Survey firms and research groups need maps of the deep seafloor without keeping a ship tied to a cable. They need an untethered autonomous underwater vehicle that dives, follows a programmed line and returns, with a launch cart for the deck.

Integrators buy it and fit it to one client's ship and survey. They change outside sensors and ballast between jobs, and must reach both without opening the dry electronics. The vehicle must be charged closed, and must surface by itself on any loss of power.

It carries two sonar arrays of 350 × 32 × 14 mm, facing 30° below level to either side. A velocity log, 114 mm across and 155 long, looks down, and an altimeter, 45 across and 110 long, looks ahead. A modem transducer, 66 across and 62 high, looks up.

The maker is a small marine engineering firm with machining, sheet work, welding, composites, printing and electronics assembly. Outside suppliers mould, cast, forge, coat and pressure-test.

| Target | Value |
|---|---|
| Volume | 5 a year |
| Working depth | 4,000 m of sea water, 405 bar |
| Sealing of every space that doesn't flood | IP68, at that depth |
| Survey run | 20 h at a mean 214 W |
| Battery voltage, to suit existing chargers | 43 V nominal |
| Survey speed | 1.3 m/s or more |
| Jam torque to withstand | 3 N m at the propeller, 3.2 N m at a steering axis |
| Length of vehicle | 3.0 m at most |
| Width of vehicle | 350 mm at most |
| Vehicle with cart | 200 kg at most |
| Cart width, wheels in any position | 1.0 m at most |
| Buoyancy trim from outside, in sea water | 0.5 kg or more either way |

The designer's answer:

## What 405 bar leaves open

Pressure decides the layout. Every dry litre needs a thick wall, so only parts that must stay dry get one, among them batteries, computer, sonar processor, converters and motor drive. The log and altimeter stand in the flooded nose, the modem's transducer under the hump and the sonar arrays in the skin, where an integrator reaches them from outside. The drive goes into oil at sea pressure.

The run needs 214 W × 20 h = 4.28 kWh. Four packs of 43 V and 25 Ah hold 4.30 kWh. They are half round and lie under two decks, with the electronics above.

| Choice | Taken | Alternative | Why it loses |
|---|---|---|---|
| Housing length | Two 490 mm tubes on a stiff centre ring | One tube of 1,000 mm | Buckles near 50 MPa, only 1.2 times the load; the short tubes would buckle only at about 104 MPa, and yield first, at 40.5 × 500/300 = 68 MPa |
| Housing metal | 7075-T6 | Titanium | At equal buckling strength it needs 12.4 mm of wall instead of 15, and is 1.3 times as heavy |
| End caps | Domes | Flat discs | For 300 MPa a disc needs 105 × √(1.25 × 40.5/300) = 43 mm, and displaces about 2 litres less |
| Middle skin | Foam half shells that are the skin | 5 mm plastic skin over foam | Skin and gap cost about 4 kg of lift |
| Drive | Oil at sea pressure | Dry, with shaft seals | Pressure pushes each 10 mm shaft inward with 40.5 × π × 5² = 3.2 kN |

## The dry middle

The tubes are 240 mm outside and 210 in the bore. Hoop stress at the bore is 2 × 40.5 × 120²/(120² − 105²) = 346 MPa. With the axial stress that is 300 MPa equivalent, against a yield of 500. 6061 would yield.

Each dome has radii of 119 and 107 mm and is centred on the tube's end, in line with its wall. Its inner face sees 1.5 × 40.5 × 119³/(119³ − 107³) = 222 MPa. The corner between shoulder and spigot is in tension, so it has a 4 mm cove. I estimate a peak near 330 MPa in the cap, still to be tested.

Each joint has two O-rings with backup rings. The racks float on spring-loaded shoulder screws, because the centre ring's faces move inward at depth and the racks don't.

## Lift and trim

Syntactic foam of 0.45 g/cm³ fills the room round the housing and in both ends. The fixed ballast in the nose is turned to length at the first weighing.

Two keel pockets hold four 4 mm layers each, of steel or plastic. A steel layer weighs 0.36 kg in water. With one fitted in each pocket, the vehicle can be made 0.7 kg lighter or 2.2 kg heavier from outside.

## Thrust and steering in oil

At 1.3 m/s, with an assumed drag coefficient of 0.3, drag is ½ × 1,025 × 1.3² × 0.085 × 0.3 = 22 N. At 50% propeller efficiency the shaft needs 57 W, or about 0.5 N m at 1,200 rpm. A frameless motor of 1.25 N m rated and 3 N m peak drives the five-bladed, 132 mm propeller directly. Two 6000 bearings take thrust both ways, and a 6900 bearing carries the tail end.

Four flaps turn ±25° behind fixed fins. At full angle each sees ½ × 1,025 × 1.3² × 0.0088 × 1.2 = 9 N, or about 0.4 N m at its hinge. The servos give 1.07 N m rated and 3.2 N m stalled. The cone is too narrow for them at the hinges, so they stand 130 mm forward and work through pushrods and equal 14 mm arms.

Each flap shaft plugs into a hexagon socket outside the oil seal. Flaps and tail shell therefore come off without draining the oil. A sprung compensator keeps the oil slightly above sea pressure.

## Coming home without power

A 1.7 kg steel weight hangs on an electromagnet only while that is fed. A blown fuse at the main switch, flat packs or a dead controller all release it. Its cone frees itself from its guide as soon as it falls. On deck a pin through guide and weight holds it.

## Pieces and how they are made

At five vehicles a year, most pieces are machined from stock or printed. Only the large fairings are moulded.

| Pieces | Material | Process | What it asks of the shape |
|---|---|---|---|
| Tubes, centre ring, end caps | 7075-T6 | Turned, hard anodised | Round forms, radial screws |
| Half shells, foam blocks | Foam | Milled or turned | Open pockets, bonded inserts |
| Nose and tail shells | HDPE | Rotomoulded | Inner face unformed, so neighbours stay 1.5 to 2 mm clear and drilled holes locate the shells |
| Hump, conduit | HDPE | Vacuum formed | Draft, thick sheet |
| Fins | HDPE | Milled, welded on | Dowels locate them |
| Flaps, tip fittings, propeller, servo core | PA12 | Printed | Bearing seats reamed |
| Antenna mast | PETG | Printed, potted | Gabled pockets |
| Oil housing | 6061-T6 | Turned, milled | Spigots with O-rings |
| Shafts, stubs, nose rods, spacers | 316 | Turned | Bar sizes |
| Decks | 6061-T6 | Laser-cut | Flat |
| Stiffeners, inner formers | 6061-T6 | Milled | Plate thickness |
| Frame rods | 6061-T6 | Turned from hexagon bar | Threaded ends |
| Frame rings, payload deck | Acetal | Milled | Flat |
| Altimeter mount | Acetal | Turned | Round |
| Keel layers | 316, PP | Laser-cut | Flat |
| Pushrods | Phosphor bronze | Laser-cut, reamed | Flat |
| Cart frame | 6063-T6 profile | Sawn | Square cuts |
| Cradles | Phenolic laminate | Milled | Flat |

Motor, servos, packs, converters, sensors, connectors, bearings, seals, compensator and castors are bought.

## Cables that let things come apart

Cables leave the caps through bulkhead connectors. Loops inside let each cap be drawn off and unplugged. Three cables rise through an open slot in the tail shell and run forward under the conduit, so the shell slides off past them. Connectors on one cap differ in size, type or contact count; only the two sonar plugs are alike.

## Cart

Three lined cradles are bolted into a frame of 38 mm profile. Outriggers carry the castors outside the rails. Each castor is rated 120 kg, so two alone could carry the load.

## Assembly and service

1. Load both racks, bolt them to the centre ring, slide on the tubes and close the caps.
2. Strap on the half shells with one sprung band.
3. Build the nose frame with its sensors and release.
4. Fill and bleed the tail drive on the bench, then bolt it on.
5. Fit the fairings, flaps and propeller, then trim in water.

Charger and data use a socket under the tail. The oil level is read through the port flank and topped up with the shell on. The vehicle is lifted in slings round its middle; the nose eyes take tag lines only.

## Check against the brief

| Target | Verdict |
|---|---|
| 5 a year | Suited by the processes chosen; shop hours still to be worked out |
| 4,000 m | To be tested; plain tube 300 MPa against 500, cap near 330 by estimate, with the yield of its thick stock to be confirmed |
| IP68 at depth | To be tested |
| 20 h at 214 W | Not shown; 20.1 h on rated capacity, with no reserve for cold or ageing, so the packs need cells above 5 Ah |
| 43 V | Met, 12 × 3.6 = 43.2 V |
| 1.3 m/s | To be tested |
| Jam torques | To be tested; the flap shaft's hexagon sees 236 MPa against 400, but the printed bores need proof |
| Length | Met, 2,716 mm of 3,000 |
| Width | Met, 308 mm of 350, over the fin tips |
| Mass with cart | Met, 166 kg of 200 |
| Cart width | Met, 890 mm of 1,000, with castors turned outward |
| Trim | Met, 0.7 kg lighter and 2.2 kg heavier, against 0.5 |
| Surfacing on loss of power | To be tested; a blown drive fuse alone leaves the magnet fed, so the watchdog must act on that too, and the 1.5 kg of lift returned must be set against the foam's shrinkage at depth |
| Sensor sizes and views | Met as drawn, arrays 30° below level |
| Charging, sensor and ballast changes with the housing closed | Met; socket, sensors and keel layers are outside it |

These weak spots stay open:

- 7075-T6 is open to stress corrosion, so the anodising in the coves is inspected whenever the housing is opened. The T73 temper resists it, but its lower yield, near 435 MPa, must be worked through first.
- Fresh water takes about 3.5 kg of buoyancy, more than the trim can return. A lake trial needs a float; the buyer must say if such a trial is planned.
- The centre of mass lies only about 12 mm below the centre of buoyancy, by estimate; heel under propeller torque must be worked out.
- Plastic fairings shrink at depth, so several screws must slide in slots, whose travel needs a pressure test.

design.py (build123d, millimetres) builds the pieces and their assembly, and ends with product, the parts list, where each made piece names the folder of its shop programs. Its other words: bodies: what moves as one, the first standing still; joins: how the copies of a body hold; joints: a tree, each at 0 in the pose drawn; loops: pins that close a linkage; cables: drawn only; order: each copy with the way it comes from, and how far; show: about six seconds of the product at work; yearly: how many are made in a year; spec: the ratings, loads, sizes and flows of such a product; drives: what moves each axis; balances: it walks, flies, swims or balances. Part 1 of 5:

FILE: design.py
"""Deep-sea survey AUV for 4,000 m, on its launch cart. X points to the nose, Y to port, Z up."""
import math
from collections import namedtuple
from functools import cache

from build123d import *


# ---------------------------------------------------------------- Ways of placing, and holes

CROSS, DIAGONAL, SIXFOLD = (0, 90, 180, 270), (45, 135, 225, 315), (0, 60, 120, 180, 240, 300)  # from the top toward starboard
FORE, AFT, UP, DOWN, PORT, STARBOARD = (1, 0, 0), (-1, 0, 0), (0, 0, 1), (0, 0, -1), (0, 1, 0), (0, -1, 0)
SIDES = (-1, 1)
RISING, HANGING = (Align.CENTER, Align.CENTER, Align.MIN), (Align.CENTER, Align.CENTER, Align.MAX)
PITCH = {3: 0.5, 4: 0.7, 5: 0.8, 6: 1, 8: 1.25}
CLEARANCE = {3: 3.4, 4: 4.5, 5: 5.5, 6: 6.6, 8: 9}
SUNK_HEAD = 2.24  # ISO 10642 head, in screw diameters
SUNK_DEEP = 0.3  # countersunk heads lie this far under the face
Bore = namedtuple("Bore", "at along d depth tap thread pitch sink ream", defaults=(0, 0, 0, 0, 0))


def sin(angle):
    return math.sin(math.radians(angle))


def cos(angle):
    return math.cos(math.radians(angle))


def tan(angle):
    return math.tan(math.radians(angle))


def leg(radius, other):
    return math.sqrt(radius ** 2 - other ** 2)


def around(x, radius, angle):
    return (x, -radius * sin(angle), radius * cos(angle))


def inward(angle):
    return around(0, -1, angle)


def facing(at, way, across=None):
    return Plane(at, x_dir=across, z_dir=way).location


def plain(at, along, d, depth):
    return Bore(at, along, d, depth)


def reamed(at, along, d, depth):
    return Bore(at, along, d - 0.2, depth, ream=d)


def passing(at, along, size, depth, sunk=False):
    return Bore(at, along, CLEARANCE[size], depth, sink=round(SUNK_HEAD * size + 2 * SUNK_DEEP, 2) * sunk)


def tapped(at, along, size, thread, depth=None, pitch=None):
    pitch = pitch or PITCH[size]
    return Bore(at, along, round((size - pitch) * 20) / 20, depth or thread + 3 * pitch, size, thread, pitch)


def drilled(holes, lead=1.5):
    """What drill, reamer, tap and countersink take away; depths are to the end of the full diameter."""
    cutters = []
    for h in holes:
        r, mouth = h.d / 2, (h.tap or h.ream or h.d) / 2
        points = [(0, -lead), (h.sink / 2 + lead, -lead), (mouth, h.sink / 2 - mouth)] if h.sink else [(0, -lead), (mouth, -lead)]
        points += [(mouth, h.thread), (r, h.thread), (r, h.depth)] if h.tap else [(mouth, h.depth)]
        section = Face(Wire.make_polygon([(a, 0, b) for a, b in [*points, (0, h.depth + 0.3 * h.d)]]))
        cutters.append(Solid.revolve(section, 360, Axis.Z).moved(Plane(h.at, z_dir=h.along).location))
    return cutters


def outline(points, plane=Plane.XY):
    """A face through points; a third number makes the way to that point an arc of that radius, positive clockwise."""
    with BuildSketch() as sketch:
        with BuildLine():
            for a, b in zip(points, [*points[1:], points[0][:2]]):
                RadiusArc(a[:2], b[:2], b[2]) if len(b) > 2 else Line(a[:2], b[:2])
        make_face()
    return plane * sketch.sketch


def spigot(seat, step, pilot, grooves, width, depth, length):
    """A sealing spigot as (distance from its shoulder, radius), 0.05 under the bore: a pilot for the screws, then O-ring grooves."""
    r = seat - 0.05
    points = [(0, r + step), (pilot - 2 * step, r + step), (pilot, r)]
    for at in grooves:
        points += [(at, r), (at, seat - depth), (at + width, seat - depth), (at + width, r)]
    return points + [(length - 1.5, r), (length, r - 0.6)]


def socket(seat, step, pilot):
    """The bore for that spigot as (depth, radius); its step lets the O-rings pass the screw holes and leads them in at 20 degrees."""
    return [(0, seat + step + 0.5), (0.9, seat + step), (pilot + 0.5, seat + step), (pilot + 0.5 + round(step / tan(20), 1), seat)]


# ---------------------------------------------------------------- Skin

AXIS_Z = 274  # hull axis above the floor
HULL_R = 152.5
SEAM_X = 611  # nose and tail joints, from the middle
SEAM_GAP = 0.5
SKIN = 5  # wall of the nose and tail shells
NOSE_LENGTH, NOSE_CURVE = 747, 450
TAIL_LENGTH, TAIL_TIP_R, TAIL_ANGLE, TAIL_BLEND = 674, 17, 16, 900
HINGE_X = -1163  # the tail's pieces are measured from the flap hinges
TAIL_GROWTH = 2  # the tail shell is pinned near its tip, and grows this far forward in the sun
TAIL_TIP, TAIL_RIM = -SEAM_X - TAIL_LENGTH - HINGE_X, -SEAM_X - TAIL_GROWTH - HINGE_X
BLEND_END = TAIL_TIP + (HULL_R - TAIL_TIP_R) / tan(TAIL_ANGLE) + TAIL_BLEND * tan(TAIL_ANGLE / 2)
SKIN_GAP = 2  # no mould forms the shells' inner face, so rings, lips and buoyancy blocks keep this far from it
PIN_HOLE = 8.6  # the heads of M5 cap screws stand in these jig-drilled holes as radial pins, which centre a shell whatever its wall


def tail_radius(x, inset=0):
    if x <= BLEND_END - (TAIL_BLEND - inset) * sin(TAIL_ANGLE):
        return TAIL_TIP_R + (x - TAIL_TIP) * tan(TAIL_ANGLE) - inset / cos(TAIL_ANGLE)
    return HULL_R - TAIL_BLEND + math.sqrt((TAIL_BLEND - inset) ** 2 - max(BLEND_END - x, 0) ** 2)


def tail_line(start, end, inset=0):
    """Cone, blend and cylinder of the tail, inset from its skin."""
    bend, finish = BLEND_END - (TAIL_BLEND - inset) * sin(TAIL_ANGLE), min(end, BLEND_END)
    points = [(start, tail_radius(start, inset))] + [(bend, tail_radius(bend, inset))] * (start < bend) + [(finish, tail_radius(finish, inset), TAIL_BLEND - inset)]
    return points + [(end, HULL_R - inset)] * (end > BLEND_END)


def on_cone(x, angle, inset=0):
    """A place on the tail's cone and the way into it."""
    way = Vector(around(sin(TAIL_ANGLE), -cos(TAIL_ANGLE), angle))
    return tuple(Vector(around(x, tail_radius(x), angle)) + way * inset), tuple(way)


def nose_point(turn, inset=0):
    """The nose's ellipse from its shoulder (0) to its tip (90), inset from its skin."""
    normal = Vector(HULL_R * sin(turn), NOSE_CURVE * cos(turn)).normalized()
    return (NOSE_LENGTH - NOSE_CURVE * (1 - sin(turn)) - inset * normal.X, HULL_R * cos(turn) - inset * normal.Y)


def nose_section(start, inset=0):
    with BuildSketch() as section:
        with BuildLine():
            Spline([nose_point(turn, inset) for turn in range(0, 91, 3)], tangents=[(1, 0), (0, -1)])
            Polyline(nose_point(90, inset), (start, 0), (start, HULL_R - inset), nose_point(0, inset))
        make_face()
    return section.sketch


RING_T, RING_R, RING_BORE_R = 20, HULL_R - SKIN - SKIN_GAP, 66
RING_X = (638, 726)  # inboard faces of the first and second frame ring
EYE_X, NOSE_SCREW_X = (x + RING_T / 2 for x in RING_X)
EYE_BOLT_L, EYE_COLLAR_D = 16, 12
VENT_X, VENT_D = (734, 868, 893, 1058, 1083), 4
FLOOD_HOLES = [(692, 0), (692, 180), (800, 0)]  # x and angle; air leaves at the crown and water at the keel
ALTIMETER_WINDOW = 38
LOG_X, LOG_WINDOW = 835, 118  # belly opening of the velocity log
DROP_X, DROP_WINDOW = 955, 96  # belly opening of the drop weight
SAFETY_Z, SAFETY_WAY = -124, 10  # its safety pin comes in low through the port flank
SAFETY_HOLE = plain((DROP_X - SEAM_X, leg(HULL_R, SAFETY_Z + SAFETY_WAY / 2), SAFETY_Z), STARBOARD, SAFETY_WAY, 28)
NOSE_EYE_HOLES = [plain(around(EYE_X - SEAM_X, HULL_R, a), inward(a), EYE_COLLAR_D + 0.1, SKIN + 1) for a in DIAGONAL]
NOSE_SCREW_HOLES = [plain(around(NOSE_SCREW_X - SEAM_X, HULL_R, a), inward(a), PIN_HOLE, SKIN + 1) for a in DIAGONAL]
NOSE_VENTS = [plain(around(x - SEAM_X, HULL_R, a), inward(a), VENT_D, 20) for x, a in [*((x, a) for x in VENT_X for a in (90, 270)), *FLOOD_HOLES]]


def make_nose_shell():
    with BuildPart() as shell:
        revolve(nose_section(0), Axis.X)
        revolve(nose_section(-1, SKIN), Axis.X, mode=Mode.SUBTRACT)
        with BuildSketch(Plane.YZ):
            Circle(ALTIMETER_WINDOW / 2)
        extrude(amount=NOSE_LENGTH + 1, mode=Mode.SUBTRACT)
        for x, d in ((LOG_X, LOG_WINDOW), (DROP_X, DROP_WINDOW)):
            with Locations((x - SEAM_X, 0, 0)):
                Cylinder(d / 2, HULL_R + 1, align=HANGING, mode=Mode.SUBTRACT)
        add(drilled(NOSE_EYE_HOLES + NOSE_SCREW_HOLES + NOSE_VENTS + [SAFETY_HOLE]), mode=Mode.SUBTRACT)
    return shell.part


TAIL_SCREW_X = (4, 68)
TIP_BORE = 28.5
FIN_T, FIN_EDGE_R, FIN_AFT, FIN_FORE = 12, 5, 6.3, 392
ROOT_LEAD = 25  # each fin stands on a moulded ridge, whose top is the tail's own line set this far aft, so that it runs out at the cylinder
ROOT_HIGH, ROOT_FOOT, ROOT_BLEND, ROOT_WALL = ROOT_LEAD * sin(TAIL_ANGLE), (24, -13), 26, SKIN + 0.4  # the powder gathers a little inside the ridges
FIN_DOWEL_X, FIN_DOWEL_D, FIN_DOWEL_L = (110, 190), 4, 12  # they only locate the fins for welding
RISER_X, RISER_D = -715, 44  # three cables rise into the conduit through a slot, so that the shell slides off past them
RISER_WAY, SHORE_WAY = 50, 75  # the cables' way through the foam, and the keel opening, in which two fingers turn the dummy plug
SIGHT_X, SIGHT_ANGLE, SIGHT_D = -798, 292, 25  # the compensator's rod is read through the port flank before each dive
VALVE_X, VALVE_ANGLE, VALVE_WAY = 38, 315, 12  # and the oil is topped up here
CONDUIT_SCREW_X, CONDUIT_SCREW_Y, DORSAL_SEAT_Z = (-712, -507), 53.5, 152
# The conduit's aft screws slide in slots of the skin, aft and forward: they go 3 aft in the sun, and 6 forward at depth, where conduit and shell shrink apart
CONDUIT_SLIDE = (-4.5, 8.5)
TAIL_VENT_X, TAIL_VENT_Y = (204, 230), 32  # a slot beside the upper fin's ridge lets the air out
TAIL_SCREW_HOLES = [plain(*on_cone(x, a), PIN_HOLE, SKIN + 1) for x in TAIL_SCREW_X for a in DIAGONAL]
TAIL_SHAFT_HOLES = [plain(around(0, tail_radius(0) + 1, a), inward(a), 11, 9) for a in CROSS]
TAIL_DOWEL_HOLES = [plain(*on_cone(x, a, -ROOT_HIGH), FIN_DOWEL_D + 0.1, SKIN + 1) for x in FIN_DOWEL_X for a in CROSS]
SIGHT_HOLE = plain(around(SIGHT_X - HINGE_X, HULL_R - SKIN, SIGHT_ANGLE), inward(SIGHT_ANGLE), SIGHT_D, 84)
TAIL_OIL_HOLES = [SIGHT_HOLE, plain(*on_cone(VALVE_X, VALVE_ANGLE), VALVE_WAY, SKIN + 1)]
TAIL_SLOTS = [([CONDUIT_SCREW_X[0] - HINGE_X + x for x in CONDUIT_SLIDE], CONDUIT_SCREW_Y, CLEARANCE[4]), (TAIL_VENT_X, TAIL_VENT_Y, VENT_D)]  # centres, y, width


def riser_slot(width):
    with BuildSketch() as slot:
        SlotCenterPoint(((RISER_X - HINGE_X + TAIL_RIM) / 2, 0), (TAIL_RIM, 0), width)
    return slot.sketch


def root_line(start, end):
    return [(x - ROOT_LEAD, *rest) for x, *rest in tail_line(start + ROOT_LEAD, end + ROOT_LEAD)]


def swept(section, points):
    """A section, drawn across and upward, swept along points in the plane of the upper fin."""
    with BuildPart() as body:
        with BuildLine(Plane.XZ) as path:
            for a, b in zip(points, points[1:]):
                RadiusArc(a[:2], b[:2], b[2]) if len(b) > 2 else Line(a[:2], b[:2])
        sweep(Plane(path.line @ 0, x_dir=PORT, z_dir=path.line % 0) * section, path.line)
    return body.part


def fin_roots(inset=0):
    """The four ridges that blend the fins into the tail, inset from their skin."""
    (half, foot), deep = ROOT_FOOT, ROOT_FOOT[1] - 2 * SKIN
    section = outline([(FIN_T / 2, 0), (half, foot, -ROOT_BLEND), (half, deep), (-half, deep), (-half, foot), (-FIN_T / 2, 0, -ROOT_BLEND)])
    with BuildPart() as ridge:
        add(swept(offset(section, -inset, kind=Kind.INTERSECTION, mode=Mode.PRIVATE) if inset else section, root_line(0, BLEND_END - ROOT_LEAD)))
        split(bisect_by=Plane.YZ.offset(FIN_AFT + inset))
    return [Rot(a, 0, 0) * ridge.part for a in CROSS]


def make_tail_shell():
    with BuildPart() as shell:
        revolve(outline([(TAIL_TIP, 0), *tail_line(TAIL_TIP, TAIL_RIM), (TAIL_RIM, 0)]), Axis.X)
        add(fin_roots())
        revolve(outline([(TAIL_TIP, 0), *tail_line(TAIL_TIP, TAIL_RIM + 1, SKIN), (TAIL_RIM + 1, 0)]), Axis.X, mode=Mode.SUBTRACT)
        add(fin_roots(ROOT_WALL), mode=Mode.SUBTRACT)
        with BuildSketch(Plane.YZ):
            Circle(TIP_BORE / 2)
        extrude(amount=TAIL_TIP - 1, mode=Mode.SUBTRACT)
        extrude(riser_slot(RISER_D), HULL_R + 1, mode=Mode.SUBTRACT)
        with Locations((RISER_X - HINGE_X, 0, 0)):
            Cylinder(SHORE_WAY / 2, HULL_R + 1, align=HANGING, mode=Mode.SUBTRACT)
        with BuildSketch():
            for (aft, fore), y, width in TAIL_SLOTS:
                with Locations(*[((aft + fore) / 2, side * y) for side in SIDES]):
                    SlotCenterToCenter(fore - aft, width)
        extrude(amount=HULL_R, mode=Mode.SUBTRACT)
        add(drilled(TAIL_SCREW_HOLES + TAIL_SHAFT_HOLES + TAIL_DOWEL_HOLES + TAIL_OIL_HOLES), mode=Mode.SUBTRACT)
    return shell.part


HOUSING_R = 120  # pressure housing
SHELL_BORE_R, SHELL_END, SHELL_SHOULDER = HOUSING_R + 0.03, RING_X[0] - 0.2, SEAM_X - SEAM_GAP
LIP_R, RELIEF_R = RING_R, 10  # the nose and tail shells reach over a lip at each end
KEY_D, KEY_L = 8, 24  # a dowel in the centre ring clocks each half shell
KEY_HOLE = plain((0, 0, HOUSING_R), UP, KEY_D + 0.2, KEY_L / 2 + 2)
INSERT_D, INSERT_L, GLUE = 7, 8, 0.1  # bonded inserts
BAND_X, BAND_W, BAND_T = -105, 12.7, 0.7
BAND_R, BAND_FLOOR = HULL_R - 1.5, 13  # the band lies in a shallow groove with round flanks
CLIP_X = -385  # a clip under the hump holds the aerial line's socket
HUMP_SCREW_L, CONDUIT_SCREW_L = 30, 20
HUMP_SEATS = [(x, side * y, DORSAL_SEAT_Z) for x, y in ((-177, 73), (15, 75.5)) for side in SIDES]
CONDUIT_SEATS = [(x, side * CONDUIT_SCREW_Y, DORSAL_SEAT_Z) for x in CONDUIT_SCREW_X for side in SIDES]
MODEM_X, MODEM_Z, MODEM_PAD, MODEM_SCREW_X = 9, 146, 92, 39  # transducer under the crest
SWITCH_X, SWITCH_Z, SWITCH_SIZE = -560, 148, (44, 16, 14)
UPPER_INSERTS = [*((x, y, z - length + INSERT_L) for places, length in ((HUMP_SEATS, HUMP_SCREW_L), (CONDUIT_SEATS[2:], CONDUIT_SCREW_L)) for x, y, z in places),
                 (CLIP_X, 0, HULL_R), *((MODEM_X + side * MODEM_SCREW_X, 0, MODEM_Z) for side in SIDES)]
SONAR_ANGLE, SONAR_X, SONAR_FLOOR_R = 60, 360, 132  # the angle is from the keel
TRAY_SIZE, TRAY_CORNER, TRAY_PLAY, TRAY_SCREW = (380, 52, 18), 6.5, 0.6, (182, 16)
TRAY_END_PLAY, TRAY_SLIDE = 3, 1  # the foam shrinks round trays and keel layers at depth, so they have end play and slide under their screws
TRAY_SCREWS = [(a * TRAY_SCREW[0], b * TRAY_SCREW[1]) for a in SIDES for b in SIDES]
CHANNEL_W, SONAR_CABLE_R = 14, 141
# A pocket in the keel fore and aft holds four layers, each of steel or of plastic: they set the pitch and, over 2.9 kg, the weight from outside
KEEL_X, KEEL_FLOOR, KEEL_PLATE, KEEL_LAYERS, KEEL_SCREW_X = 330, 134, (240, 54, 4), 4, 90
KEEL_INSERTS = [(a * KEEL_X + b * KEEL_SCREW_X, 0, KEEL_FLOOR) for a in SIDES for b in SIDES]
RING_ANODE_ANGLE, ANODE_WAY = 20, 22  # from the keel; the centre ring's anodes are changed through the lower shell
ANODE_HOLES = [plain(around(0, HULL_R, a), inward(a), ANODE_WAY, HULL_R - HOUSING_R + 1) for a in (-RING_ANODE_ANGLE, RING_ANODE_ANGLE)]


def half_shell():
    """A half tube of syntactic foam, its crown up."""
    end = [(SHELL_SHOULDER, HULL_R), (SHELL_SHOULDER, LIP_R), (SHELL_SHOULDER + RELIEF_R, LIP_R - RELIEF_R, -RELIEF_R),
           (SHELL_SHOULDER + 2 * RELIEF_R, LIP_R, -RELIEF_R), (SHELL_END, LIP_R), (SHELL_END, SHELL_BORE_R)]
    with BuildPart() as shell:
        revolve(outline([(0, HULL_R), *end, (0, SHELL_BORE_R)]), Axis.X, 180)
        mirror(about=Plane.YZ)
        split(bisect_by=Plane.XY.offset(SEAM_GAP))
        with BuildSketch():
            with Locations((BAND_X, BAND_R + RELIEF_R)):
                SlotCenterToCenter(BAND_FLOOR, 2 * RELIEF_R)
        revolve(axis=Axis.X, revolution_arc=180, mode=Mode.SUBTRACT)
        add(drilled([KEY_HOLE]), mode=Mode.SUBTRACT)
    return shell.part


def make_upper_shell():
    with BuildPart() as shell:
        add(half_shell())
        with BuildSketch(Plane.XY.offset(MODEM_Z)):
            with Locations((MODEM_X, 0)):
                Circle(MODEM_PAD / 2)
        with BuildSketch(Plane.XY.offset(SWITCH_Z)):
            with Locations((SWITCH_X, 0)):
                SlotOverall(SWITCH_SIZE[0] + 2 * GLUE, SWITCH_SIZE[1] + 2 * GLUE)
        extrude(amount=10, mode=Mode.SUBTRACT)
        with Locations(*[(x, y, z - INSERT_L - 2) for x, y, z in UPPER_INSERTS]):
            Cylinder((INSERT_D + GLUE) / 2, 30, align=RISING, mode=Mode.SUBTRACT)
    return shell.part


def sonar_floor(side):
    return Plane(around(SONAR_X, SONAR_FLOOR_R, side * SONAR_ANGLE), x_dir=FORE, z_dir=around(0, 1, side * SONAR_ANGLE))


def make_lower_shell():
    with BuildPart() as shell:
        add(half_shell())
        for side in SIDES:
            with BuildSketch(sonar_floor(side)):
                RectangleRounded(TRAY_SIZE[0] + TRAY_END_PLAY, TRAY_SIZE[1] + TRAY_PLAY, TRAY_CORNER)
                Rectangle(SHELL_END - SONAR_X + 1, CHANNEL_W, align=(Align.MIN, Align.CENTER))
            extrude(amount=30, mode=Mode.SUBTRACT)
            with BuildSketch(sonar_floor(side)):
                with Locations(*TRAY_SCREWS):
                    Circle((INSERT_D + GLUE) / 2)
            extrude(amount=-INSERT_L - 1, mode=Mode.SUBTRACT)
        with BuildSketch(Plane.XY.offset(KEEL_FLOOR)):
            with GridLocations(2 * KEEL_X, 0, 2, 1):
                RectangleRounded(KEEL_PLATE[0] + TRAY_END_PLAY, KEEL_PLATE[1] + TRAY_PLAY, TRAY_CORNER)
        extrude(amount=30, mode=Mode.SUBTRACT)
        with Locations(*KEEL_INSERTS):
            Cylinder((INSERT_D + GLUE) / 2, INSERT_L + 2, align=HANGING, mode=Mode.SUBTRACT)
        add(drilled(ANODE_HOLES), mode=Mode.SUBTRACT)
    return shell.part


def keel_plate_outline():
    with BuildSketch() as plan:
        RectangleRounded(*KEEL_PLATE[:2], TRAY_CORNER)
        with GridLocations(2 * KEEL_SCREW_X, 0, 2, 1):
            SlotCenterToCenter(2 * TRAY_SLIDE, CLEARANCE[4], mode=Mode.SUBTRACT)
    return plan.sketch


@cache
def make_trim_plate():
    with BuildPart() as plate:
        extrude(keel_plate_outline(), KEEL_PLATE[2])
    return plate.part


@cache
def make_trim_filler():  # weighs nothing in water, and stands in for a trim plate
    with BuildPart() as filler:
        extrude(keel_plate_outline(), KEEL_PLATE[2])
    return filler.part


# Dorsal fairing: x, half width at the foot, height of the crown, fullness (2 is an ellipse)
DORSAL = [(-862, 44, 126, 2.6), (-817, 54, 153, 3), (-772, 60, 175, 3.4), (-745, 62, 180, 3.5), (-473, 62, 180, 3.5), (-401, 68, 193, 3), (-334, 73, 205, 2.8),
          (-250, 78, 207, 2.7), (-191, 81, 223, 2.4), (-107, 83, 239, 2.3), (9, 83, 245, 2.3), (82, 77, 234, 2.2), (145, 65, 206, 2.2), (197, 51, 177, 2.2), (270, 36, 146, 2.2)]
DORSAL_FOOT, DORSAL_JOINT, DORSAL_DRAFT, DORSAL_SECTIONS = 110, -473, 0.04, 60
DORSAL_WALL, DORSAL_HOLLOW = 11.5, (-842, 250)  # formed from thick sheet
DORSAL_CBORE, HUMP_CBORE = 8, 10
FIN_SLOT_W, FIN_SLOT_Z = FIN_T + 1, HULL_R + 0.5
ROOT_COVE, ROOT_COVE_INSET, ROOT_COVE_X = (24, 20), 3.5, (DORSAL[0][0] - HINGE_X - 11, FIN_FORE)  # clears the upper fin's ridge
# HDPE shrinks 0.7 % at depth and grows 0.5 % in the sun. Each cover is fixed by one pair of screws; the other pair is drawn up lightly, and slides
DORSAL_GAP, HUMP_SLIDES = 2, (0, 0, 1, 1)
MAST_X, MAST_Z, MAST_CHORD, MAST_T, MAST_SCREW_X = -272, 204, 64, 20, (-24, 24)
MAST_RUNOUT = 16  # the mast's flat seat runs this far on aft
PLUG_WAY = 16  # passes a cable's plug without its locking sleeve
MAST_HOLES = [plain((MAST_X + x, 0, MAST_Z), DOWN, d, 14) for x, d in ((MAST_SCREW_X[0], CLEARANCE[4]), (0, PLUG_WAY), (MAST_SCREW_X[1], CLEARANCE[4]))]
HUMP_VENT = plain((MODEM_X, 0, max(row[2] for row in DORSAL)), DOWN, 6, DORSAL_WALL + 3)  # lets the air out from over the transducer
HUMP_HOLES, CONDUIT_HOLES = [passing(at, DOWN, 4, 22) for at in HUMP_SEATS[:2]] + [*MAST_HOLES, HUMP_VENT], [passing(at, DOWN, 4, 14) for at in CONDUIT_SEATS]
MAST_SEAT_Z, MAST_CBORE, MAST_WASHER_T = MAST_Z - 6, 13, 1  # counterbores under the crown, for the mast's screws and washers


def dorsal_row(x):
    """The fairing's sizes at x, on a curve through the rows that never overshoots them."""
    rates = [[(q - p) / (b[0] - a[0]) for p, q in zip(a, b)] for a, b in zip(DORSAL, DORSAL[1:])]
    slopes = [rates[0], *([2 * p * q / (p + q) if p * q > 0 else 0 for p, q in zip(a, b)] for a, b in zip(rates, rates[1:])), rates[-1]]
    k = max(i for i, row in enumerate(DORSAL[:-1]) if row[0] <= x)
    h = DORSAL[k + 1][0] - DORSAL[k][0]
    t = (x - DORSAL[k][0]) / h
    return [(1 + 2 * t) * (1 - t) ** 2 * a + t * (1 - t) ** 2 * h * p + t * t * (3 - 2 * t) * b + t * t * (t - 1) * h * q for a, b, p, q in zip(DORSAL[k], DORSAL[k + 1], slopes[k], slopes[k + 1])]


def dorsal_point(x, angle):
    _, half, crown, n = dorsal_row(x)
    reach = (abs(cos(angle)) ** n + abs(sin(angle)) ** n) ** (-1 / n)
    rise = reach * sin(angle)
    return Vector(x, half * reach * cos(angle) * (1 - DORSAL_DRAFT * rise), DORSAL_FOOT + (crown - DORSAL_FOOT) * rise)


def dorsal_inside(x, angle):
    """One wall under that point, in the same section."""
    normal = (dorsal_point(x, angle + 1) - dorsal_point(x, angle - 1)).cross(dorsal_point(x + 1, angle) - dorsal_point(x - 1, angle)).normalized()
    across = Vector(0, normal.Y, normal.Z)
    return dorsal_point(x, angle) - across * DORSAL_WALL / across.length ** 2 - Vector(0, 0, 1) * (angle % 180 == 0)


def dorsal_sections(start, end, surface=dorsal_point):
    sections, angles = [], list(range(0, 181, 10))
    for k in range(DORSAL_SECTIONS + 1):
        points = [surface(start + (end - start) * k / DORSAL_SECTIONS, angle) for angle in angles]
        sections.append(Face(Wire([Edge.make_spline(points, parameters=angles), Edge.make_line(points[-1], points[0])])))
    return sections


def hull_section():
    start = DORSAL[0][0] - HINGE_X - 100
    return outline([(start, 0), *tail_line(start, SEAM_X - HINGE_X, -0.02), (SEAM_X - HINGE_X, 0)], Plane((HINGE_X, 0, 0)))


def screw_notches(seats, d):
    with BuildSketch(Plane.XY.offset(DORSAL_SEAT_Z)) as notches:
        with Locations(*[(x, y + math.copysign(d, y)) for x, y, z in seats]):
            SlotOverall(3 * d, d, rotation=90)
    return notches.sketch


def mast_seat():
    with BuildSketch(Plane.XY.offset(MAST_Z)) as seat:
        with Locations((MAST_X - MAST_RUNOUT / 2, 0)):
            SlotOverall(MAST_CHORD + MAST_RUNOUT + 2, MAST_T + 2)
    return seat.sketch


def screw_slots(seats, slides):
    with BuildSketch(Plane.XY.offset(DORSAL_SEAT_Z)) as slots:
        for (x, y, z), slide in zip(seats, slides):
            if slide:
                with Locations((x, y)):
                    SlotCenterToCenter(2 * slide, CLEARANCE[4])
    return slots.sketch


def make_hump():
    with BuildPart() as hump:
        loft(dorsal_sections(DORSAL_JOINT + DORSAL_GAP / 2, DORSAL[-1][0]))
        loft(dorsal_sections(DORSAL_JOINT - 2, DORSAL_HOLLOW[1], dorsal_inside), mode=Mode.SUBTRACT)
        revolve(hull_section(), Axis.X, mode=Mode.SUBTRACT)
        extrude(mast_seat(), 20, mode=Mode.SUBTRACT)
        extrude(screw_notches(HUMP_SEATS, HUMP_CBORE), 90, mode=Mode.SUBTRACT)
        extrude(screw_slots(HUMP_SEATS, HUMP_SLIDES), -25, mode=Mode.SUBTRACT)
        with Locations(*[(MAST_X + x, 0, MAST_SEAT_Z) for x in MAST_SCREW_X]):
            Cylinder(MAST_CBORE / 2, DORSAL_WALL, align=HANGING, mode=Mode.SUBTRACT)
        add(drilled(HUMP_HOLES), mode=Mode.SUBTRACT)
    return hump.part


def root_cove():
    with BuildSketch() as section:
        SlotOverall(*ROOT_COVE)
    return section.sketch


def make_conduit():
    with BuildPart() as conduit:
        loft(dorsal_sections(DORSAL[0][0], DORSAL_JOINT - DORSAL_GAP / 2))
        loft(dorsal_sections(DORSAL_HOLLOW[0], DORSAL_JOINT + 2, dorsal_inside), mode=Mode.SUBTRACT)
        revolve(hull_section(), Axis.X, mode=Mode.SUBTRACT)
        with BuildSketch(Plane.XY.offset(FIN_SLOT_Z)):  # slot over the upper fin
            with Locations((HINGE_X + FIN_FORE / 2, 0)):
                SlotCenterToCenter(FIN_FORE, FIN_SLOT_W)
        extrude(amount=-50, mode=Mode.SUBTRACT)
        add(swept(root_cove(), tail_line(*ROOT_COVE_X, ROOT_COVE_INSET)).moved(Pos(HINGE_X, 0, 0)), mode=Mode.SUBTRACT)
        extrude(screw_notches(CONDUIT_SEATS, DORSAL_CBORE), 40, mode=Mode.SUBTRACT)
        add(drilled(CONDUIT_HOLES), mode=Mode.SUBTRACT)
    return conduit.part


# Each of the conduit's aft screws draws a nut up under the tail's skin; a pocket in the tail foam keeps it from turning and leaves it room to slide
SLIDE_NUT, SLIDE_NUT_Z, SLIDE_POCKET, SLIDE_POCKET_Z = (14, 12), 126, (32, 12.6, 3.5), 124.5
SLIDE_NUT_THREAD = tapped((0, CONDUIT_SCREW_Y, SLIDE_NUT_Z), UP, 4, 12, 12.5)


@cache
def make_slide_nut():
    with BuildPart() as nut:
        with BuildSketch(Plane.YZ):
            Circle(tail_radius(CONDUIT_SCREW_X[0] - HINGE_X - SLIDE_NUT[0] / 2, SKIN))
            with Locations((CONDUIT_SCREW_Y, SLIDE_NUT_Z)):
                Rectangle(SLIDE_NUT[1], HULL_R, align=(Align.CENTER, Align.MIN), mode=Mode.INTERSECT)
        extrude(amount=SLIDE_NUT[0] / 2, both=True)
        add(drilled([SLIDE_NUT_THREAD]), mode=Mode.SUBTRACT)
    return nut.part


# Mast: height, aft edge, fore edge, thickness
MAST = [(0, -MAST_CHORD / 2, MAST_CHORD / 2, MAST_T), (40, -33, 29, 19), (80, -34, 24, 17), (117, -33, 18, 14)]
MAST_TOP = [(-40, 86), (-24, 108, 40), (10, 116, 120), (22, 106, 10)]
AERIAL_SIZE, AERIAL_ROOM = (38, 88, 1.6), 8  # the antenna board and the width of its potted slot
STROBE_X, STROBE_TAB, STROBE_ROOM = 5.5, (15, 108), 5  # a tab of the board lifts the strobe's lamps into the masthead, 55 over the hump's crown
PIGTAIL_NOTCH, PIGTAIL_WELL = (8, 20), 11  # the 6 mm coaxial lead is potted with 20 of its jacket, in a notch of the board and a well in the foot
MAST_POCKETS = [(0, AERIAL_SIZE[0] + 0.4, AERIAL_SIZE[2] + 0.2, AERIAL_SIZE[1]), (0, AERIAL_SIZE[0] - 6, AERIAL_ROOM, AERIAL_SIZE[1] - 8),
                (STROBE_X, STROBE_TAB[0] + 0.4, STROBE_ROOM, STROBE_TAB[1])]  # x, length, width, height


def make_mast():
    with BuildPart() as mast:
        for z, aft, fore, thick in MAST:
            with BuildSketch(Plane.XY.offset(z)):
                with Locations(((aft + fore) / 2, 0)):
                    Ellipse((fore - aft) / 2, thick / 2)
        loft()
        extrude(outline([(-40, 0), *MAST_TOP, (40, 106), (40, 0)], Plane.XZ), MAST_T, both=True, mode=Mode.INTERSECT)
        for x, length, width, high in MAST_POCKETS:
            half = width / 2
            gabled = outline([(-half, 0), (half, 0), (half, high), (0.3, high + half), (-0.3, high + half), (-half, high)], Plane.YZ.offset(x))
            extrude(gabled, length / 2, both=True, mode=Mode.SUBTRACT)
        well = [(0, 0), (PIGTAIL_WELL / 2, 0), (PIGTAIL_WELL / 2, PIGTAIL_NOTCH[1]), (0, PIGTAIL_NOTCH[1] + PIGTAIL_WELL)]
        revolve(outline(well, Plane.XZ), Axis.Z, mode=Mode.SUBTRACT)
        with Locations(*[(x, 0, 0) for x in MAST_SCREW_X]):
            Cylinder(1.7, 14, align=RISING, mode=Mode.SUBTRACT)
    return mast.part


# Fin, flap and tip fitting: X forward from the hinge, Z outward from the hull's axis
FITTING_FORE, FITTING_LOW, FITTING_HIGH, FITTING_T, FITTING_CORNER = 58, 136, 154, 14.4, 14
TONGUE_T, TONGUE_TOP, FITTING_SCREWS = 6, 147, [(15, 142), (46, 142)]
FLAP_CHORD, FLAP_NOSE_R, FLAP_EDGE, FLAP_TIP, FLAP_GAP, FLAP_SET_Z = 80, 5.5, 1.6, 150, 1.5, 68
FLAP_RANGE = 25
FLAP_CLIP_X, FLAP_CLIP_Z = -66, 38.5  # the root's trailing corner is clipped, so that rudder and elevator pass each other at full travel
FLAP_POSE = (0, -20, 0, 0)
FLAP_SHAFT_D, FLAP_FLAT, FLAP_FLAT_FROM, JOURNAL_D = 6, 2, 62, 4
BUSH_D, BUSH_L, BUSH_FLANGE, BUSH_FLANGE_T = 5.5, 6, 9.5, 0.75
FIN_DOWEL_HOLES = [plain(at, tuple(-Vector(way)), FIN_DOWEL_D - 0.1, FIN_DOWEL_L - 3) for at, way in (on_cone(x, 0, -ROOT_HIGH) for x in FIN_DOWEL_X)]
FIN_SCREW_HOLES = [passing((x, -FIN_T / 2, z), PORT, 3, FIN_T) for x, z in FITTING_SCREWS]
FIN_OUTLINE = [*root_line(FIN_AFT, FIN_FORE), (FIN_FORE, HULL_R), (FITTING_FORE + 0.2, HULL_R), (FITTING_FORE + 0.2, TONGUE_TOP + 3),
               (FITTING_FORE - 2.8, TONGUE_TOP, 3), (FIN_AFT, TONGUE_TOP)]


def fitting_side(aft, play=0):
    low, fore, r = FITTING_LOW - play, FITTING_FORE + play, FITTING_CORNER + play
    return [(aft, low), (fore - r, low), (fore, low + r, -r), (fore, FITTING_HIGH), (aft, FITTING_HIGH)]


@cache
def make_fin():
    with BuildPart() as fin:
        with BuildSketch(Plane.YZ):
            RectangleRounded(FIN_T, 2 * HULL_R, FIN_EDGE_R)
        extrude(amount=FIN_FORE + 1)
        extrude(outline(FIN_OUTLINE, Plane.XZ), FIN_T, both=True, mode=Mode.INTERSECT)
        for side in SIDES:  # rebates for the tip fitting
            extrude(outline(fitting_side(0, 0.2), Plane.XZ.offset(side * TONGUE_T / 2)), FIN_T, dir=(0, -side, 0), mode=Mode.SUBTRACT)
        add(drilled(FIN_SCREW_HOLES + FIN_DOWEL_HOLES), mode=Mode.SUBTRACT)
    return fin.part


FITTING_HOLES = [passing((x, -FITTING_T / 2, z), PORT, 3, FITTING_T, sunk=True) for x, z in FITTING_SCREWS]
FITTING_NUT, FITTING_NUT_Y = (5.5, 2.4), 4.6  # captive nuts in the far cheek
FITTING_SEAT = [reamed((0, 0, FITTING_LOW), UP, BUSH_D, 9)]


@cache
def make_tip_fitting():
    with BuildPart() as fitting:
        with BuildSketch(Plane.XY.offset(FITTING_LOW)):
            Circle(FITTING_T / 2)
            Rectangle(FITTING_FORE + 1, FITTING_T, align=(Align.MIN, Align.CENTER))
        extrude(amount=FITTING_HIGH - FITTING_LOW)
        fillet(fitting.edges().group_by(Axis.Z)[-1].sort_by(Axis.X)[:-1], 3)
        extrude(outline(fitting_side(-FITTING_T), Plane.XZ), FITTING_T, both=True, mode=Mode.INTERSECT)
        with Locations((FIN_AFT - 0.2, 0, TONGUE_TOP + 3.2)):
            Box(FITTING_FORE, TONGUE_T + 0.1, 20, align=(Align.MIN, Align.CENTER, Align.MAX), mode=Mode.SUBTRACT)
        with BuildSketch(Plane.XZ.offset(-FITTING_NUT_Y)):
            with Locations(*FITTING_SCREWS):
                RegularPolygon(FITTING_NUT[0] / 2 + 0.1, 6, major_radius=False)
        extrude(amount=-FITTING_T, mode=Mode.SUBTRACT)
        add(drilled(FITTING_HOLES + FITTING_SEAT), mode=Mode.SUBTRACT)
    return fitting.part


FLAP_END_PLAY = 2.5  # the moulded shell and the welded fin lie between the flap's two pivots: they shrink by 1 at depth, and may stand 1.3 low as made
FLAP_NOTCH = (-FITTING_T / 2 - 0.8, FITTING_LOW - BUSH_FLANGE_T - FLAP_END_PLAY)
FLAP_INSERT_D, FLAP_INSERT_L = 4, 3


@cache
def make_flap():
    with BuildPart() as flap:
        with BuildSketch():
            with BuildLine():
                ThreePointArc((0, FLAP_NOSE_R), (FLAP_NOSE_R, 0), (0, -FLAP_NOSE_R))
                for side in SIDES:
                    TangentArc((0, side * FLAP_NOSE_R), (-FLAP_CHORD, side * FLAP_EDGE / 2), tangent=AFT)
                Line((-FLAP_CHORD, FLAP_EDGE / 2), (-FLAP_CHORD, -FLAP_EDGE / 2))
            make_face()
        extrude(amount=FLAP_TIP, dir=UP)
        aft, fore = -FLAP_CHORD - 1, FLAP_NOSE_R + 1
        side = [(aft, FLAP_CLIP_Z), *[(x, tail_radius(x, -FLAP_GAP)) for x in (FLAP_CLIP_X, fore)], (fore, FLAP_NOTCH[1]), FLAP_NOTCH, (FLAP_NOTCH[0], FLAP_TIP + 1), (aft, FLAP_TIP + 1)]
        extrude(outline(side, Plane.XZ), FLAP_NOSE_R + 1, both=True, mode=Mode.INTERSECT)
        Cylinder(FLAP_SHAFT_D / 2 + 0.1, FLAP_FLAT_FROM, align=RISING, mode=Mode.SUBTRACT)
        with BuildSketch():  # a D-shaped bore carries the torque
            Circle(FLAP_SHAFT_D / 2 + 0.1)
            split(bisect_by=Plane.XZ.offset(-FLAP_FLAT - 0.05))
        extrude(amount=FLAP_TIP, dir=UP, mode=Mode.SUBTRACT)
        add(drilled([plain((0, FLAP_NOSE_R, FLAP_SET_Z), STARBOARD, FLAP_INSERT_D, FLAP_NOSE_R - 1)]), mode=Mode.SUBTRACT)
    return flap.part


PROP_X, PROP_LENGTH, PROP_BLADES, PROP_PITCH, PROP_BLADE_X, PROP_POSE = -129, 69, 5, 105, -19, 24  # X from the hinges; the hub's face is the origin
PROP_HUB = [(0, 0), (0, 16), (-40, 15.5, -65), (-56, 13.5), (-PROP_LENGTH, 5.5, -17), (-PROP_LENGTH, 0)]
PROP_BLADE = [(14, 28, 6), (22, 31, 5), (32, 30, 3.8), (44, 26, 2.8), (55, 20, 2.2), (62, 13, 1.8), (66, 5, 1.4)]  # radius, chord, thickness
SHAFT_D, SHAFT_FLAT, PROP_DEPTH, PROP_WEB, PROP_EDGE = 10, 4, 36, 5, 0.9


def make_propeller():
    with BuildPart() as blade:
        for radius, chord, thick in PROP_BLADE:
            with BuildSketch(Plane((PROP_BLADE_X, 0, radius)).rotated((0, 0, 90 + math.degrees(math.atan(PROP_PITCH / (2 * math.pi * radius)))))):
                with BuildLine():
                    for side in SIDES:
                        ThreePointArc((-chord / 2, side * PROP_EDGE / 2), (0, side * thick / 2), (chord / 2, side * PROP_EDGE / 2))
                        Line((side * chord / 2, -PROP_EDGE / 2), (side * chord / 2, PROP_EDGE / 2))
                make_face()
        loft()
    with BuildPart() as propeller:
        revolve(outline(PROP_HUB), Axis.X)
        with Locations(*[Rot(360 / PROP_BLADES * k, 0, 0) for k in range(PROP_BLADES)]):
            add(blade.part)
        with BuildSketch(Plane.YZ):
            Circle(SHAFT_D / 2 + 0.1)
            with Locations((0, SHAFT_FLAT + 0.05)):
                Rectangle(SHAFT_D, 2, align=(Align.CENTER, Align.MIN), mode=Mode.SUBTRACT)
        extrude(amount=-PROP_DEPTH, mode=Mode.SUBTRACT)
        with Locations(Plane((-PROP_LENGTH, 0, 0), z_dir=AFT)):
            CounterBoreHole(CLEARANCE[5] / 2, 4.6, PROP_LENGTH - PROP_DEPTH - PROP_WEB, PROP_LENGTH - PROP_DEPTH + 1)
    return propeller.part


# ---------------------------------------------------------------- Pressure housing

BORE_R, SEAT_R, SEAT_STEP, PILOT, SPIGOT_L, SPIGOT_BORE_R = 105, 106, 1, 15, 40, 89
GROOVES, GROOVE_W, GROOVE_DEEP, CORD, BACKUP_T = (20, 29.5), 5.6, 2.8, 3.5, 1.3
FLANGE_HALF, TUBE_L, HOUSING_SCREW_X = 10, 490, 11.5
CAP_X, RACK_X = FLANGE_HALF + TUBE_L, FLANGE_HALF + SPIGOT_L
COVE_R = 4  # a cove between each shoulder and its spigot keeps the tension there under 220 MPa at 405 bar
PLAIN_SPIGOT = spigot(SEAT_R, SEAT_STEP, PILOT, GROOVES, GROOVE_W, GROOVE_DEEP, SPIGOT_L)
PILOT_R = PLAIN_SPIGOT[0][1]
SPIGOT = [(0, PILOT_R), (COVE_R, PILOT_R - COVE_R, -COVE_R), (2 * COVE_R, PILOT_R, -COVE_R), *PLAIN_SPIGOT[1:]]
TUBE_MOUTH = [*socket(SEAT_R, SEAT_STEP, PILOT), (SPIGOT_L + 1, SEAT_R), (SPIGOT_L + 3, BORE_R)]
TUBE_HOLES = [passing(around(side * (TUBE_L / 2 - HOUSING_SCREW_X), HOUSING_R, a), inward(a), 6, HOUSING_R - BORE_R, sunk=True) for side in SIDES for a in SIXFOLD]
PRY_W, PRY_DEEP = 4, 5  # a slot on each flank of each joint takes the two levers that draw it off its O-rings


def spigot_threads(x):
    return [tapped(around(x, SEAT_R + SEAT_STEP, a), inward(a), 6, 9) for a in SIXFOLD]


@cache
def make_pressure_tube():  # its countersinks stay bare in anodising, so that the screws bond caps, tubes and ring to all the anodes
    with BuildPart() as tube:
        half = [(TUBE_L / 2, HOUSING_R), *[(TUBE_L / 2 - depth, r) for depth, r in TUBE_MOUTH]]
        revolve(outline(half + [(-x, r) for x, r in reversed(half)]), Axis.X)
        with GridLocations(TUBE_L, 2 * HOUSING_R, 2, 2):
            Box(2 * PRY_W, 2 * PRY_DEEP, HOUSING_R, mode=Mode.SUBTRACT)
        add(drilled(TUBE_HOLES), mode=Mode.SUBTRACT)
    return tube.part


FORMER_SCREW_R, FORMER_ANGLES, STIFFENER_ANGLE = 95.5, (105, 150, 210, 255), 69
RING_ANODE_ANGLES = (180 - RING_ANODE_ANGLE, 180 + RING_ANODE_ANGLE)
CENTRE_HALF = [(FLANGE_HALF, HOUSING_R), *[(FLANGE_HALF + at, *rest) for at, *rest in SPIGOT], (RACK_X, SPIGOT_BORE_R + 1), (RACK_X - 1, SPIGOT_BORE_R)]
CENTRE_HOLES = [*(hole for side in SIDES for hole in spigot_threads(side * (FLANGE_HALF + HOUSING_SCREW_X))),
                *(tapped(around(side * RACK_X, FORMER_SCREW_R, a), (-side, 0, 0), 5, 11.5) for side in SIDES for a in (*FORMER_ANGLES, -STIFFENER_ANGLE, STIFFENER_ANGLE)),
                *(tapped(around(0, HOUSING_R, a), inward(a), 8, 14) for a in RING_ANODE_ANGLES),
                *(reamed(around(0, HOUSING_R, a), inward(a), KEY_D, KEY_L / 2 + 1) for a in (0, 180))]


def make_centre_ring():
    with BuildPart() as ring:
        revolve(outline([(0, HOUSING_R), *CENTRE_HALF, (0, SPIGOT_BORE_R)]), Axis.X)
        mirror(about=Plane.YZ)
        add(drilled(CENTRE_HOLES), mode=Mode.SUBTRACT)
    return ring.part


# The dome is centred on the tube's end, in line with its wall, so that the shoulder bears flat; it is undercut behind the spigot, and sees 330 MPa at most
CAP_FLANGE, DOME_R, DOME_BORE_R, BOSS_R, CAP_FLOOR, CAP_CROWN = 62, 119, 107, 62, 92, 122  # from the end of the tube
UNDERCUT_X, UNDERCUT_R = -4, 104
PORT_R, PORT_D, PORT_PITCH = 39, 11.11, 1.27  # 7/16-20 UNF ports for wet-mate bulkhead connectors
POWER_D, POWER_PITCH, POWER_THREAD, POWER_WAY, POWER_ANGLES = 19.05, 1.5875, 13, 12, (120, 240)  # 3/4-16 UNF ports for the 12- and 16-contact sizes
AERIAL_ANGLE = 300
FRAME_R, ANODE_ANGLES = 111, (135, 225)
CAP_OUTSIDE = [(CAP_CROWN, BOSS_R - 2), (CAP_CROWN - 2, BOSS_R), (leg(DOME_R, BOSS_R), BOSS_R), (CAP_FLANGE, leg(DOME_R, CAP_FLANGE), -DOME_R),
               (CAP_FLANGE, HOUSING_R - 1), (CAP_FLANGE - 1, HOUSING_R)]
CAP_SPIGOT = [(0, HOUSING_R), *[(-at, r, *[-radius for radius in arc]) for at, r, *arc in SPIGOT]]
CAP_UNDERCUT = [(UNDERCUT_X, SPIGOT_BORE_R), (UNDERCUT_X + UNDERCUT_R - SPIGOT_BORE_R, UNDERCUT_R), (leg(DOME_BORE_R, UNDERCUT_R), UNDERCUT_R)]
CAP_INSIDE = [(-SPIGOT_L, SPIGOT_BORE_R + 1), (1 - SPIGOT_L, SPIGOT_BORE_R), *CAP_UNDERCUT, (CAP_FLOOR, leg(DOME_BORE_R, CAP_FLOOR), DOME_BORE_R), (CAP_FLOOR, 0)]


def port(at, wall, size=PORT_D, pitch=PORT_PITCH):
    return tapped(at, AFT, size, wall + 0.5, wall + 1, pitch)


def power_port(at, wall):
    return [plain(at, AFT, POWER_WAY, wall + 1), tapped(at, AFT, POWER_D, POWER_THREAD + 2.5, POWER_THREAD + 7, POWER_PITCH)._replace(d=17.5)]


CAP_PORTS = [*(port(around(CAP_CROWN, r, a), CAP_CROWN - CAP_FLOOR) for r, a in [*((PORT_R, a) for a in SIXFOLD if a not in POWER_ANGLES), (0, 0)]),
             *(hole for a in POWER_ANGLES for hole in power_port(around(CAP_CROWN, PORT_R, a), CAP_CROWN - CAP_FLOOR))]
CAP_HOLES = CAP_PORTS + spigot_threads(-HOUSING_SCREW_X) + [tapped(around(CAP_FLANGE, FRAME_R, a), AFT, 8, 14) for a in CROSS + ANODE_ANGLES]

@cache
def make_end_cap():
    with BuildPart() as cap:
        revolve(outline([(CAP_CROWN, 0), *CAP_OUTSIDE, *CAP_SPIGOT, *CAP_INSIDE]), Axis.X)
        add(drilled(CAP_HOLES), mode=Mode.SUBTRACT)
    return cap.part


# ---------------------------------------------------------------- Racks, batteries and electronics

FORMER_T, FORMER_R, FORMER_WINDOW_R, FORMER_BEAM = 12, BORE_R - 2, 58, 18  # between its seats the tube's bore stays as supplied, so the racks keep 2 clear of it
RACK_END, DECK_Z, DECK_T, DECK_W, DECK_SCREW_Y = CAP_X - SPIGOT_L - 3, 3, 6, 200, 76
DECK_TOP = DECK_Z + DECK_T
FORMER_X = (RACK_X, RACK_END - FORMER_T)
# A leak probe stands in the bilge at each end cap, 21 under the batteries; limber notches let the water run to whichever end is lower
PROBE_Z, PROBE_SIZE, PROBE_LEAD_Z, LIMBER_W, LIMBER_Z = -92.5, (5, 14, 20), -85.5, 12, (-80, -98)
RACK_PIN_D, RACK_PIN_L, RACK_PIN_ANGLES = 8, 24, (135, 225)  # two pins carry each rack's outer end in the bore of its end cap
RACK_PIN_R = SPIGOT_BORE_R - RACK_PIN_D / 2 - 0.3  # that bore closes by 0.23 at depth
# The centre ring's faces move 0.23 inward at depth, and the dry racks keep their size. So each rack floats on six shoulder screws, four of them in radial slots
# that keep it centred. Under each head two disc springs, 0.4 short of their free height, press a shim ring with 600 N and the former onto the ring's greased face
RACK_SCREW_D, RACK_SCREW_L, RACK_SCREW_THREAD, RACK_FLOAT = 6, 8, (-9.5, -2.4), 0.5
DISC_D, DISC_BORE, DISC_T, DISC_HIGH, SHIM_D, SHIM_T = 12.5, 6.2, 0.7, 0.8, 12, 1
FORMER_WEB = RACK_SCREW_L - SHIM_T - 2 * DISC_HIGH
FORMER_SLOT, FORMER_RECESS = (RACK_SCREW_D + 0.1, FORMER_SCREW_R + RACK_FLOAT), (DISC_D + 1.5, FORMER_R + 2)  # width, and how far out its centre goes
OUTER_FORMER_HOLES = [plain((FORMER_T, 0, PROBE_LEAD_Z), AFT, 4, FORMER_T + 1), *(plain(around(FORMER_T, RACK_PIN_R, a), AFT, RACK_PIN_D - 0.1, FORMER_T + 1) for a in RACK_PIN_ANGLES)]
PROBE_THREAD = tapped((0, 0, PROBE_Z), FORE, 3, 7)
FORMER_THREADS = [tapped((FORMER_T / 2, side * DECK_SCREW_Y, DECK_Z), DOWN, 4, 12) for side in SIDES]


def former_slots(width, reach):
    begin = FORMER_SCREW_R - RACK_FLOAT
    with BuildSketch(Plane.YZ) as slots:
        with Locations(*[Rot(0, 0, a) * Pos(0, (begin + reach) / 2) for a in FORMER_ANGLES]):
            SlotCenterToCenter(reach - begin, width, rotation=90)
    return slots.sketch


def former_plate(limber_z, holes):
    with BuildPart() as former:
        with BuildSketch(Plane.YZ):
            Circle(FORMER_R)
            split(bisect_by=Plane.XZ.offset(-DECK_Z))
            with Locations((0, limber_z - 2 * LIMBER_W)):
                SlotOverall(4 * LIMBER_W, LIMBER_W, rotation=90, mode=Mode.SUBTRACT)
            with BuildSketch(mode=Mode.SUBTRACT) as window:
                Circle(FORMER_WINDOW_R)
                split(bisect_by=Plane.XZ.offset(FORMER_BEAM - DECK_Z))
                fillet(window.vertices(), 8)
        extrude(amount=FORMER_T, dir=FORE)
        add(drilled(holes), mode=Mode.SUBTRACT)
    return former.part


@cache
def make_inner_former():  # of aluminium: it leads the deck's heat into the centre ring and so to the wet end caps
    with BuildPart() as former:
        add(former_plate(LIMBER_Z[0], FORMER_THREADS))
        extrude(former_slots(*FORMER_SLOT), FORMER_T, dir=FORE, mode=Mode.SUBTRACT)
        extrude(Pos(FORMER_WEB, 0, 0) * former_slots(*FORMER_RECESS), FORMER_T, dir=FORE, mode=Mode.SUBTRACT)
    return former.part


@cache
def make_outer_former():  # of acetal: the tube slides over it
    return former_plate(LIMBER_Z[1], [*OUTER_FORMER_HOLES, *FORMER_THREADS, PROBE_THREAD])


# Two stiffeners on each deck take the other two shoulder screws, in wide holes, and hold the loaded rack within 0.4 of level while its tube goes on
STIFFENER_T, STIFFENER_H, STIFFENER_LUG, STIFFENER_SCREW_X = 10, 16, 6.5, range(70, 440, 90)
STIFFENER_Y, STIFFENER_Z = FORMER_SCREW_R * sin(STIFFENER_ANGLE), FORMER_SCREW_R * cos(STIFFENER_ANGLE)
STIFFENER_HOLE = plain((RACK_X, 0, STIFFENER_Z), FORE, RACK_SCREW_D + 2 * RACK_FLOAT, FORMER_WEB + 1)
STIFFENER_THREADS = [tapped((x, 0, DECK_TOP), UP, 4, 8) for x in STIFFENER_SCREW_X]


@cache
def make_stiffener():
    with BuildPart() as stiffener:
        with BuildSketch(Plane.XZ) as side:
            with Locations((RACK_X, DECK_TOP)):
                Rectangle(RACK_END - RACK_X, STIFFENER_H, align=Align.MIN)
                Rectangle(FORMER_WEB, STIFFENER_Z + STIFFENER_LUG - DECK_TOP, align=Align.MIN)
            fillet(side.vertices().sort_by_distance((RACK_X + FORMER_WEB, DECK_TOP + STIFFENER_H))[0], 3)
        extrude(amount=STIFFENER_T / 2, both=True)
        add(drilled([STIFFENER_HOLE, *STIFFENER_THREADS]), mode=Mode.SUBTRACT)
    return stiffener.part


# A pack fills the tube under the deck. Its 21700 cells lie lengthwise at 22 pitch in two blocks of 9 + 8 + 7 + 6, each 73 long;
# a bay of 16 holds the protection board, and the screws go into end walls of 14
PACK_L, PACK_R, PACK_H, PACK_X, PACK_SCREW, PACK_LEAD, PACK_LEAD_D = 190, 102, 84, (158.5, 349.5), (88, 76), (73, 75), 12
PACK_SCREWS = [(a * PACK_SCREW[0], b * PACK_SCREW[1]) for a in SIDES for b in SIDES]
PACKS = {side: [Pos(side * x, 0, DECK_Z) * Rot(0, 0, turn + 90 - 90 * side) for x, turn in zip(PACK_X, (0, 180))] for side in SIDES}
EAR, EAR_T, SOCKET_D, SOCKET_H = 11, 3, 8, 4
Unit = namedtuple("Unit", "at size grams bought")
UNITS = {
    "Inertial unit": Unit((118, 0), (96, 96, 42), 900, "fibre-optic inertial unit, 24 V 6 W"),
    "Computer": Unit((240, 0), (110, 110, 38), 600, "fanless computer with 8 serial ports, CAN and 2 TB, 24 V 12 W"),
    "Sonar processor": Unit((378, 0), (124, 110, 42), 1100, "bathymetric sonar processor, two channels, 24 V 20 W"),
    "Sensor converter": Unit((-190, 0), (40, 110, 22), 250, "DC converter 36-75 V to 24 V 4.2 A"),
    "Contactor": Unit((-238, 0), (40, 110, 34), 220, "sealed DC contactor 60 V 40 A with precharge, coil 24 V"),
    "Acoustic modem": Unit((-296, -38), (60, 46, 30), 200, "acoustic modem with power amplifier, 24 V 10 W"),
    "Radio": Unit((-296, 33), (60, 42, 20), 120, "satellite, GPS and 900 MHz beacon with reserve cell, diplexer and strobe feed on one 50 ohm socket, 24 V 3 W"),
    "Servo converter": Unit((-354, 0), (40, 110, 22), 250, "DC converter 36-75 V to 7.4 V 17 A"),
    "Motor drive": Unit((-412, 0), (60, 110, 28), 300, "brushless servo drive 60 V, 12 A rated, 25 A peak, Hall input, CAN"),
}
BOARD_X, BOARD_SIZE, BOARD_T, BOARD_LIFT, BOARD_PLUG_H = -112, (100, 130), 1.6, 8, 11
BOARD_SCREWS = [(a * 45, b * y) for a in SIDES for b in SIDES for y in (20, 60)]
BOARD_ROW, BOARD_INLET, LANE_Z, PACK_LANE_Z = 36, (18, 58), 69, 60
# Leads inside the housing run above the units: from, to (a unit, or an end cap and the angle of its port), lane across the deck, diameter.
# Their cores are in PTFE: 7 across has 12 x 0.75 mm2, 6 across has 2 x 3.3 mm2, and the radio's is 50 ohm coaxial cable RG316
LEADS = [("Power board", "Sensor converter", -50, 4), ("Sensor converter", "Power board", 28, 3), ("Power board", "Contactor", -38, 6), ("Power board", "Contactor", 10, 3),
         ("Contactor", "Motor drive", -50, 6), ("Contactor", "Servo converter", 10, 6), ("Servo converter", "Power board", 50, 6), ("Motor drive", (-1, 120), -38, 7),
         ("Power board", (-1, 240), 38, 7), ("Power board", (-1, 0), 0, 3), ("Power board", (-1, 180), -10, 4), ("Acoustic modem", (-1, 60), -20, 3), ("Radio", (-1, AERIAL_ANGLE), 28, 3),
         ("Power board", "Computer", -10, 4), ("Computer", "Inertial unit", 0, 3), ("Computer", "Sonar processor", -20, 4), ("Computer", "Motor drive", -30, 3),
         ("Computer", "Acoustic modem", -20, 3), ("Computer", "Radio", 20, 3), ("Sonar processor", (1, 120), -30, 4), ("Sonar processor", (1, 240), 30, 4),
         ("Computer", (1, 180), -10, 3), ("Computer", (1, 300), 40, 3), ("Computer", (1, 0), 0, 3), ("Power board", (1, 60), -40, 3), ("Computer", (-1, 180), 44, 3),
         ("Power board", "Aft probe", -26, 2), ("Power board", "Fore probe", 10, 2)]
PROBE_X = {"Aft probe": -FORMER_X[1], "Fore probe": FORMER_X[1]}


def station(end):
    return {"Power board": BOARD_X, **PROBE_X}.get(end) or (UNITS[end].at[0] if end in UNITS else end[0] * CAP_X)


def terminal(end, other, lane):
    """Where a lead plugs into a unit: in the row of sockets that faces its other end."""
    way = math.copysign(1, station(other) - station(end))
    if end == "Power board":
        return (BOARD_X + way * BOARD_ROW, lane, DECK_TOP + BOARD_LIFT + BOARD_T + BOARD_PLUG_H)
    return (station(end) + way * UNITS[end].size[0] / 4, lane, DECK_TOP + UNITS[end].size[2] + SOCKET_H)


def terminals(name):
    return [terminal(end, other, lane) for a, b, lane, d in LEADS for end, other in ((a, b), (b, a)) if end == name]


def unit_screws(name):
    length, width, height = UNITS[name].size
    return [(a * (length / 2 - 8), b * (width + EAR) / 2) for a in SIDES for b in SIDES if a == b or length > 90]


def make_unit(name):
    (x, y), (length, width, height) = UNITS[name][:2]
    with BuildPart() as unit:
        with BuildSketch():
            RectangleRounded(length, width, 3)
        extrude(amount=height)
        with BuildSketch():
            RectangleRounded(length, width + 2 * EAR, 3)
            with Locations(*unit_screws(name)):
                Circle(CLEARANCE[4] / 2, mode=Mode.SUBTRACT)
        extrude(amount=EAR_T)
        with Locations(*[(at[0] - x, at[1] - y, height) for at in terminals(name)]):
            Cylinder(SOCKET_D / 2, SOCKET_H, align=RISING)
    return unit.part


@cache
def make_battery():
    with BuildPart() as pack:
        with BuildSketch(Plane.YZ) as section:
            with Locations((0, -DECK_Z)):
                Circle(PACK_R)
            Rectangle(3 * PACK_R, PACK_H, align=(Align.CENTER, Align.MAX), mode=Mode.INTERSECT)
            fillet(section.vertices(), 2)
        extrude(amount=PACK_L / 2, both=True)
        with Locations(PACK_LEAD):
            Cylinder(PACK_LEAD_D / 2 + 1, 2, align=HANGING, mode=Mode.SUBTRACT)
        with Locations(*PACK_SCREWS):
            Cylinder(2.5, 10, align=HANGING, mode=Mode.SUBTRACT)
    return pack.part


@cache
def make_leak_probe():
    with BuildPart() as probe:
        Box(*PROBE_SIZE, align=(Align.MIN, Align.CENTER, Align.CENTER))
        add(drilled([passing((0, 0, 0), FORE, 3, PROBE_SIZE[0] + 1)]), mode=Mode.SUBTRACT)
    return probe.part
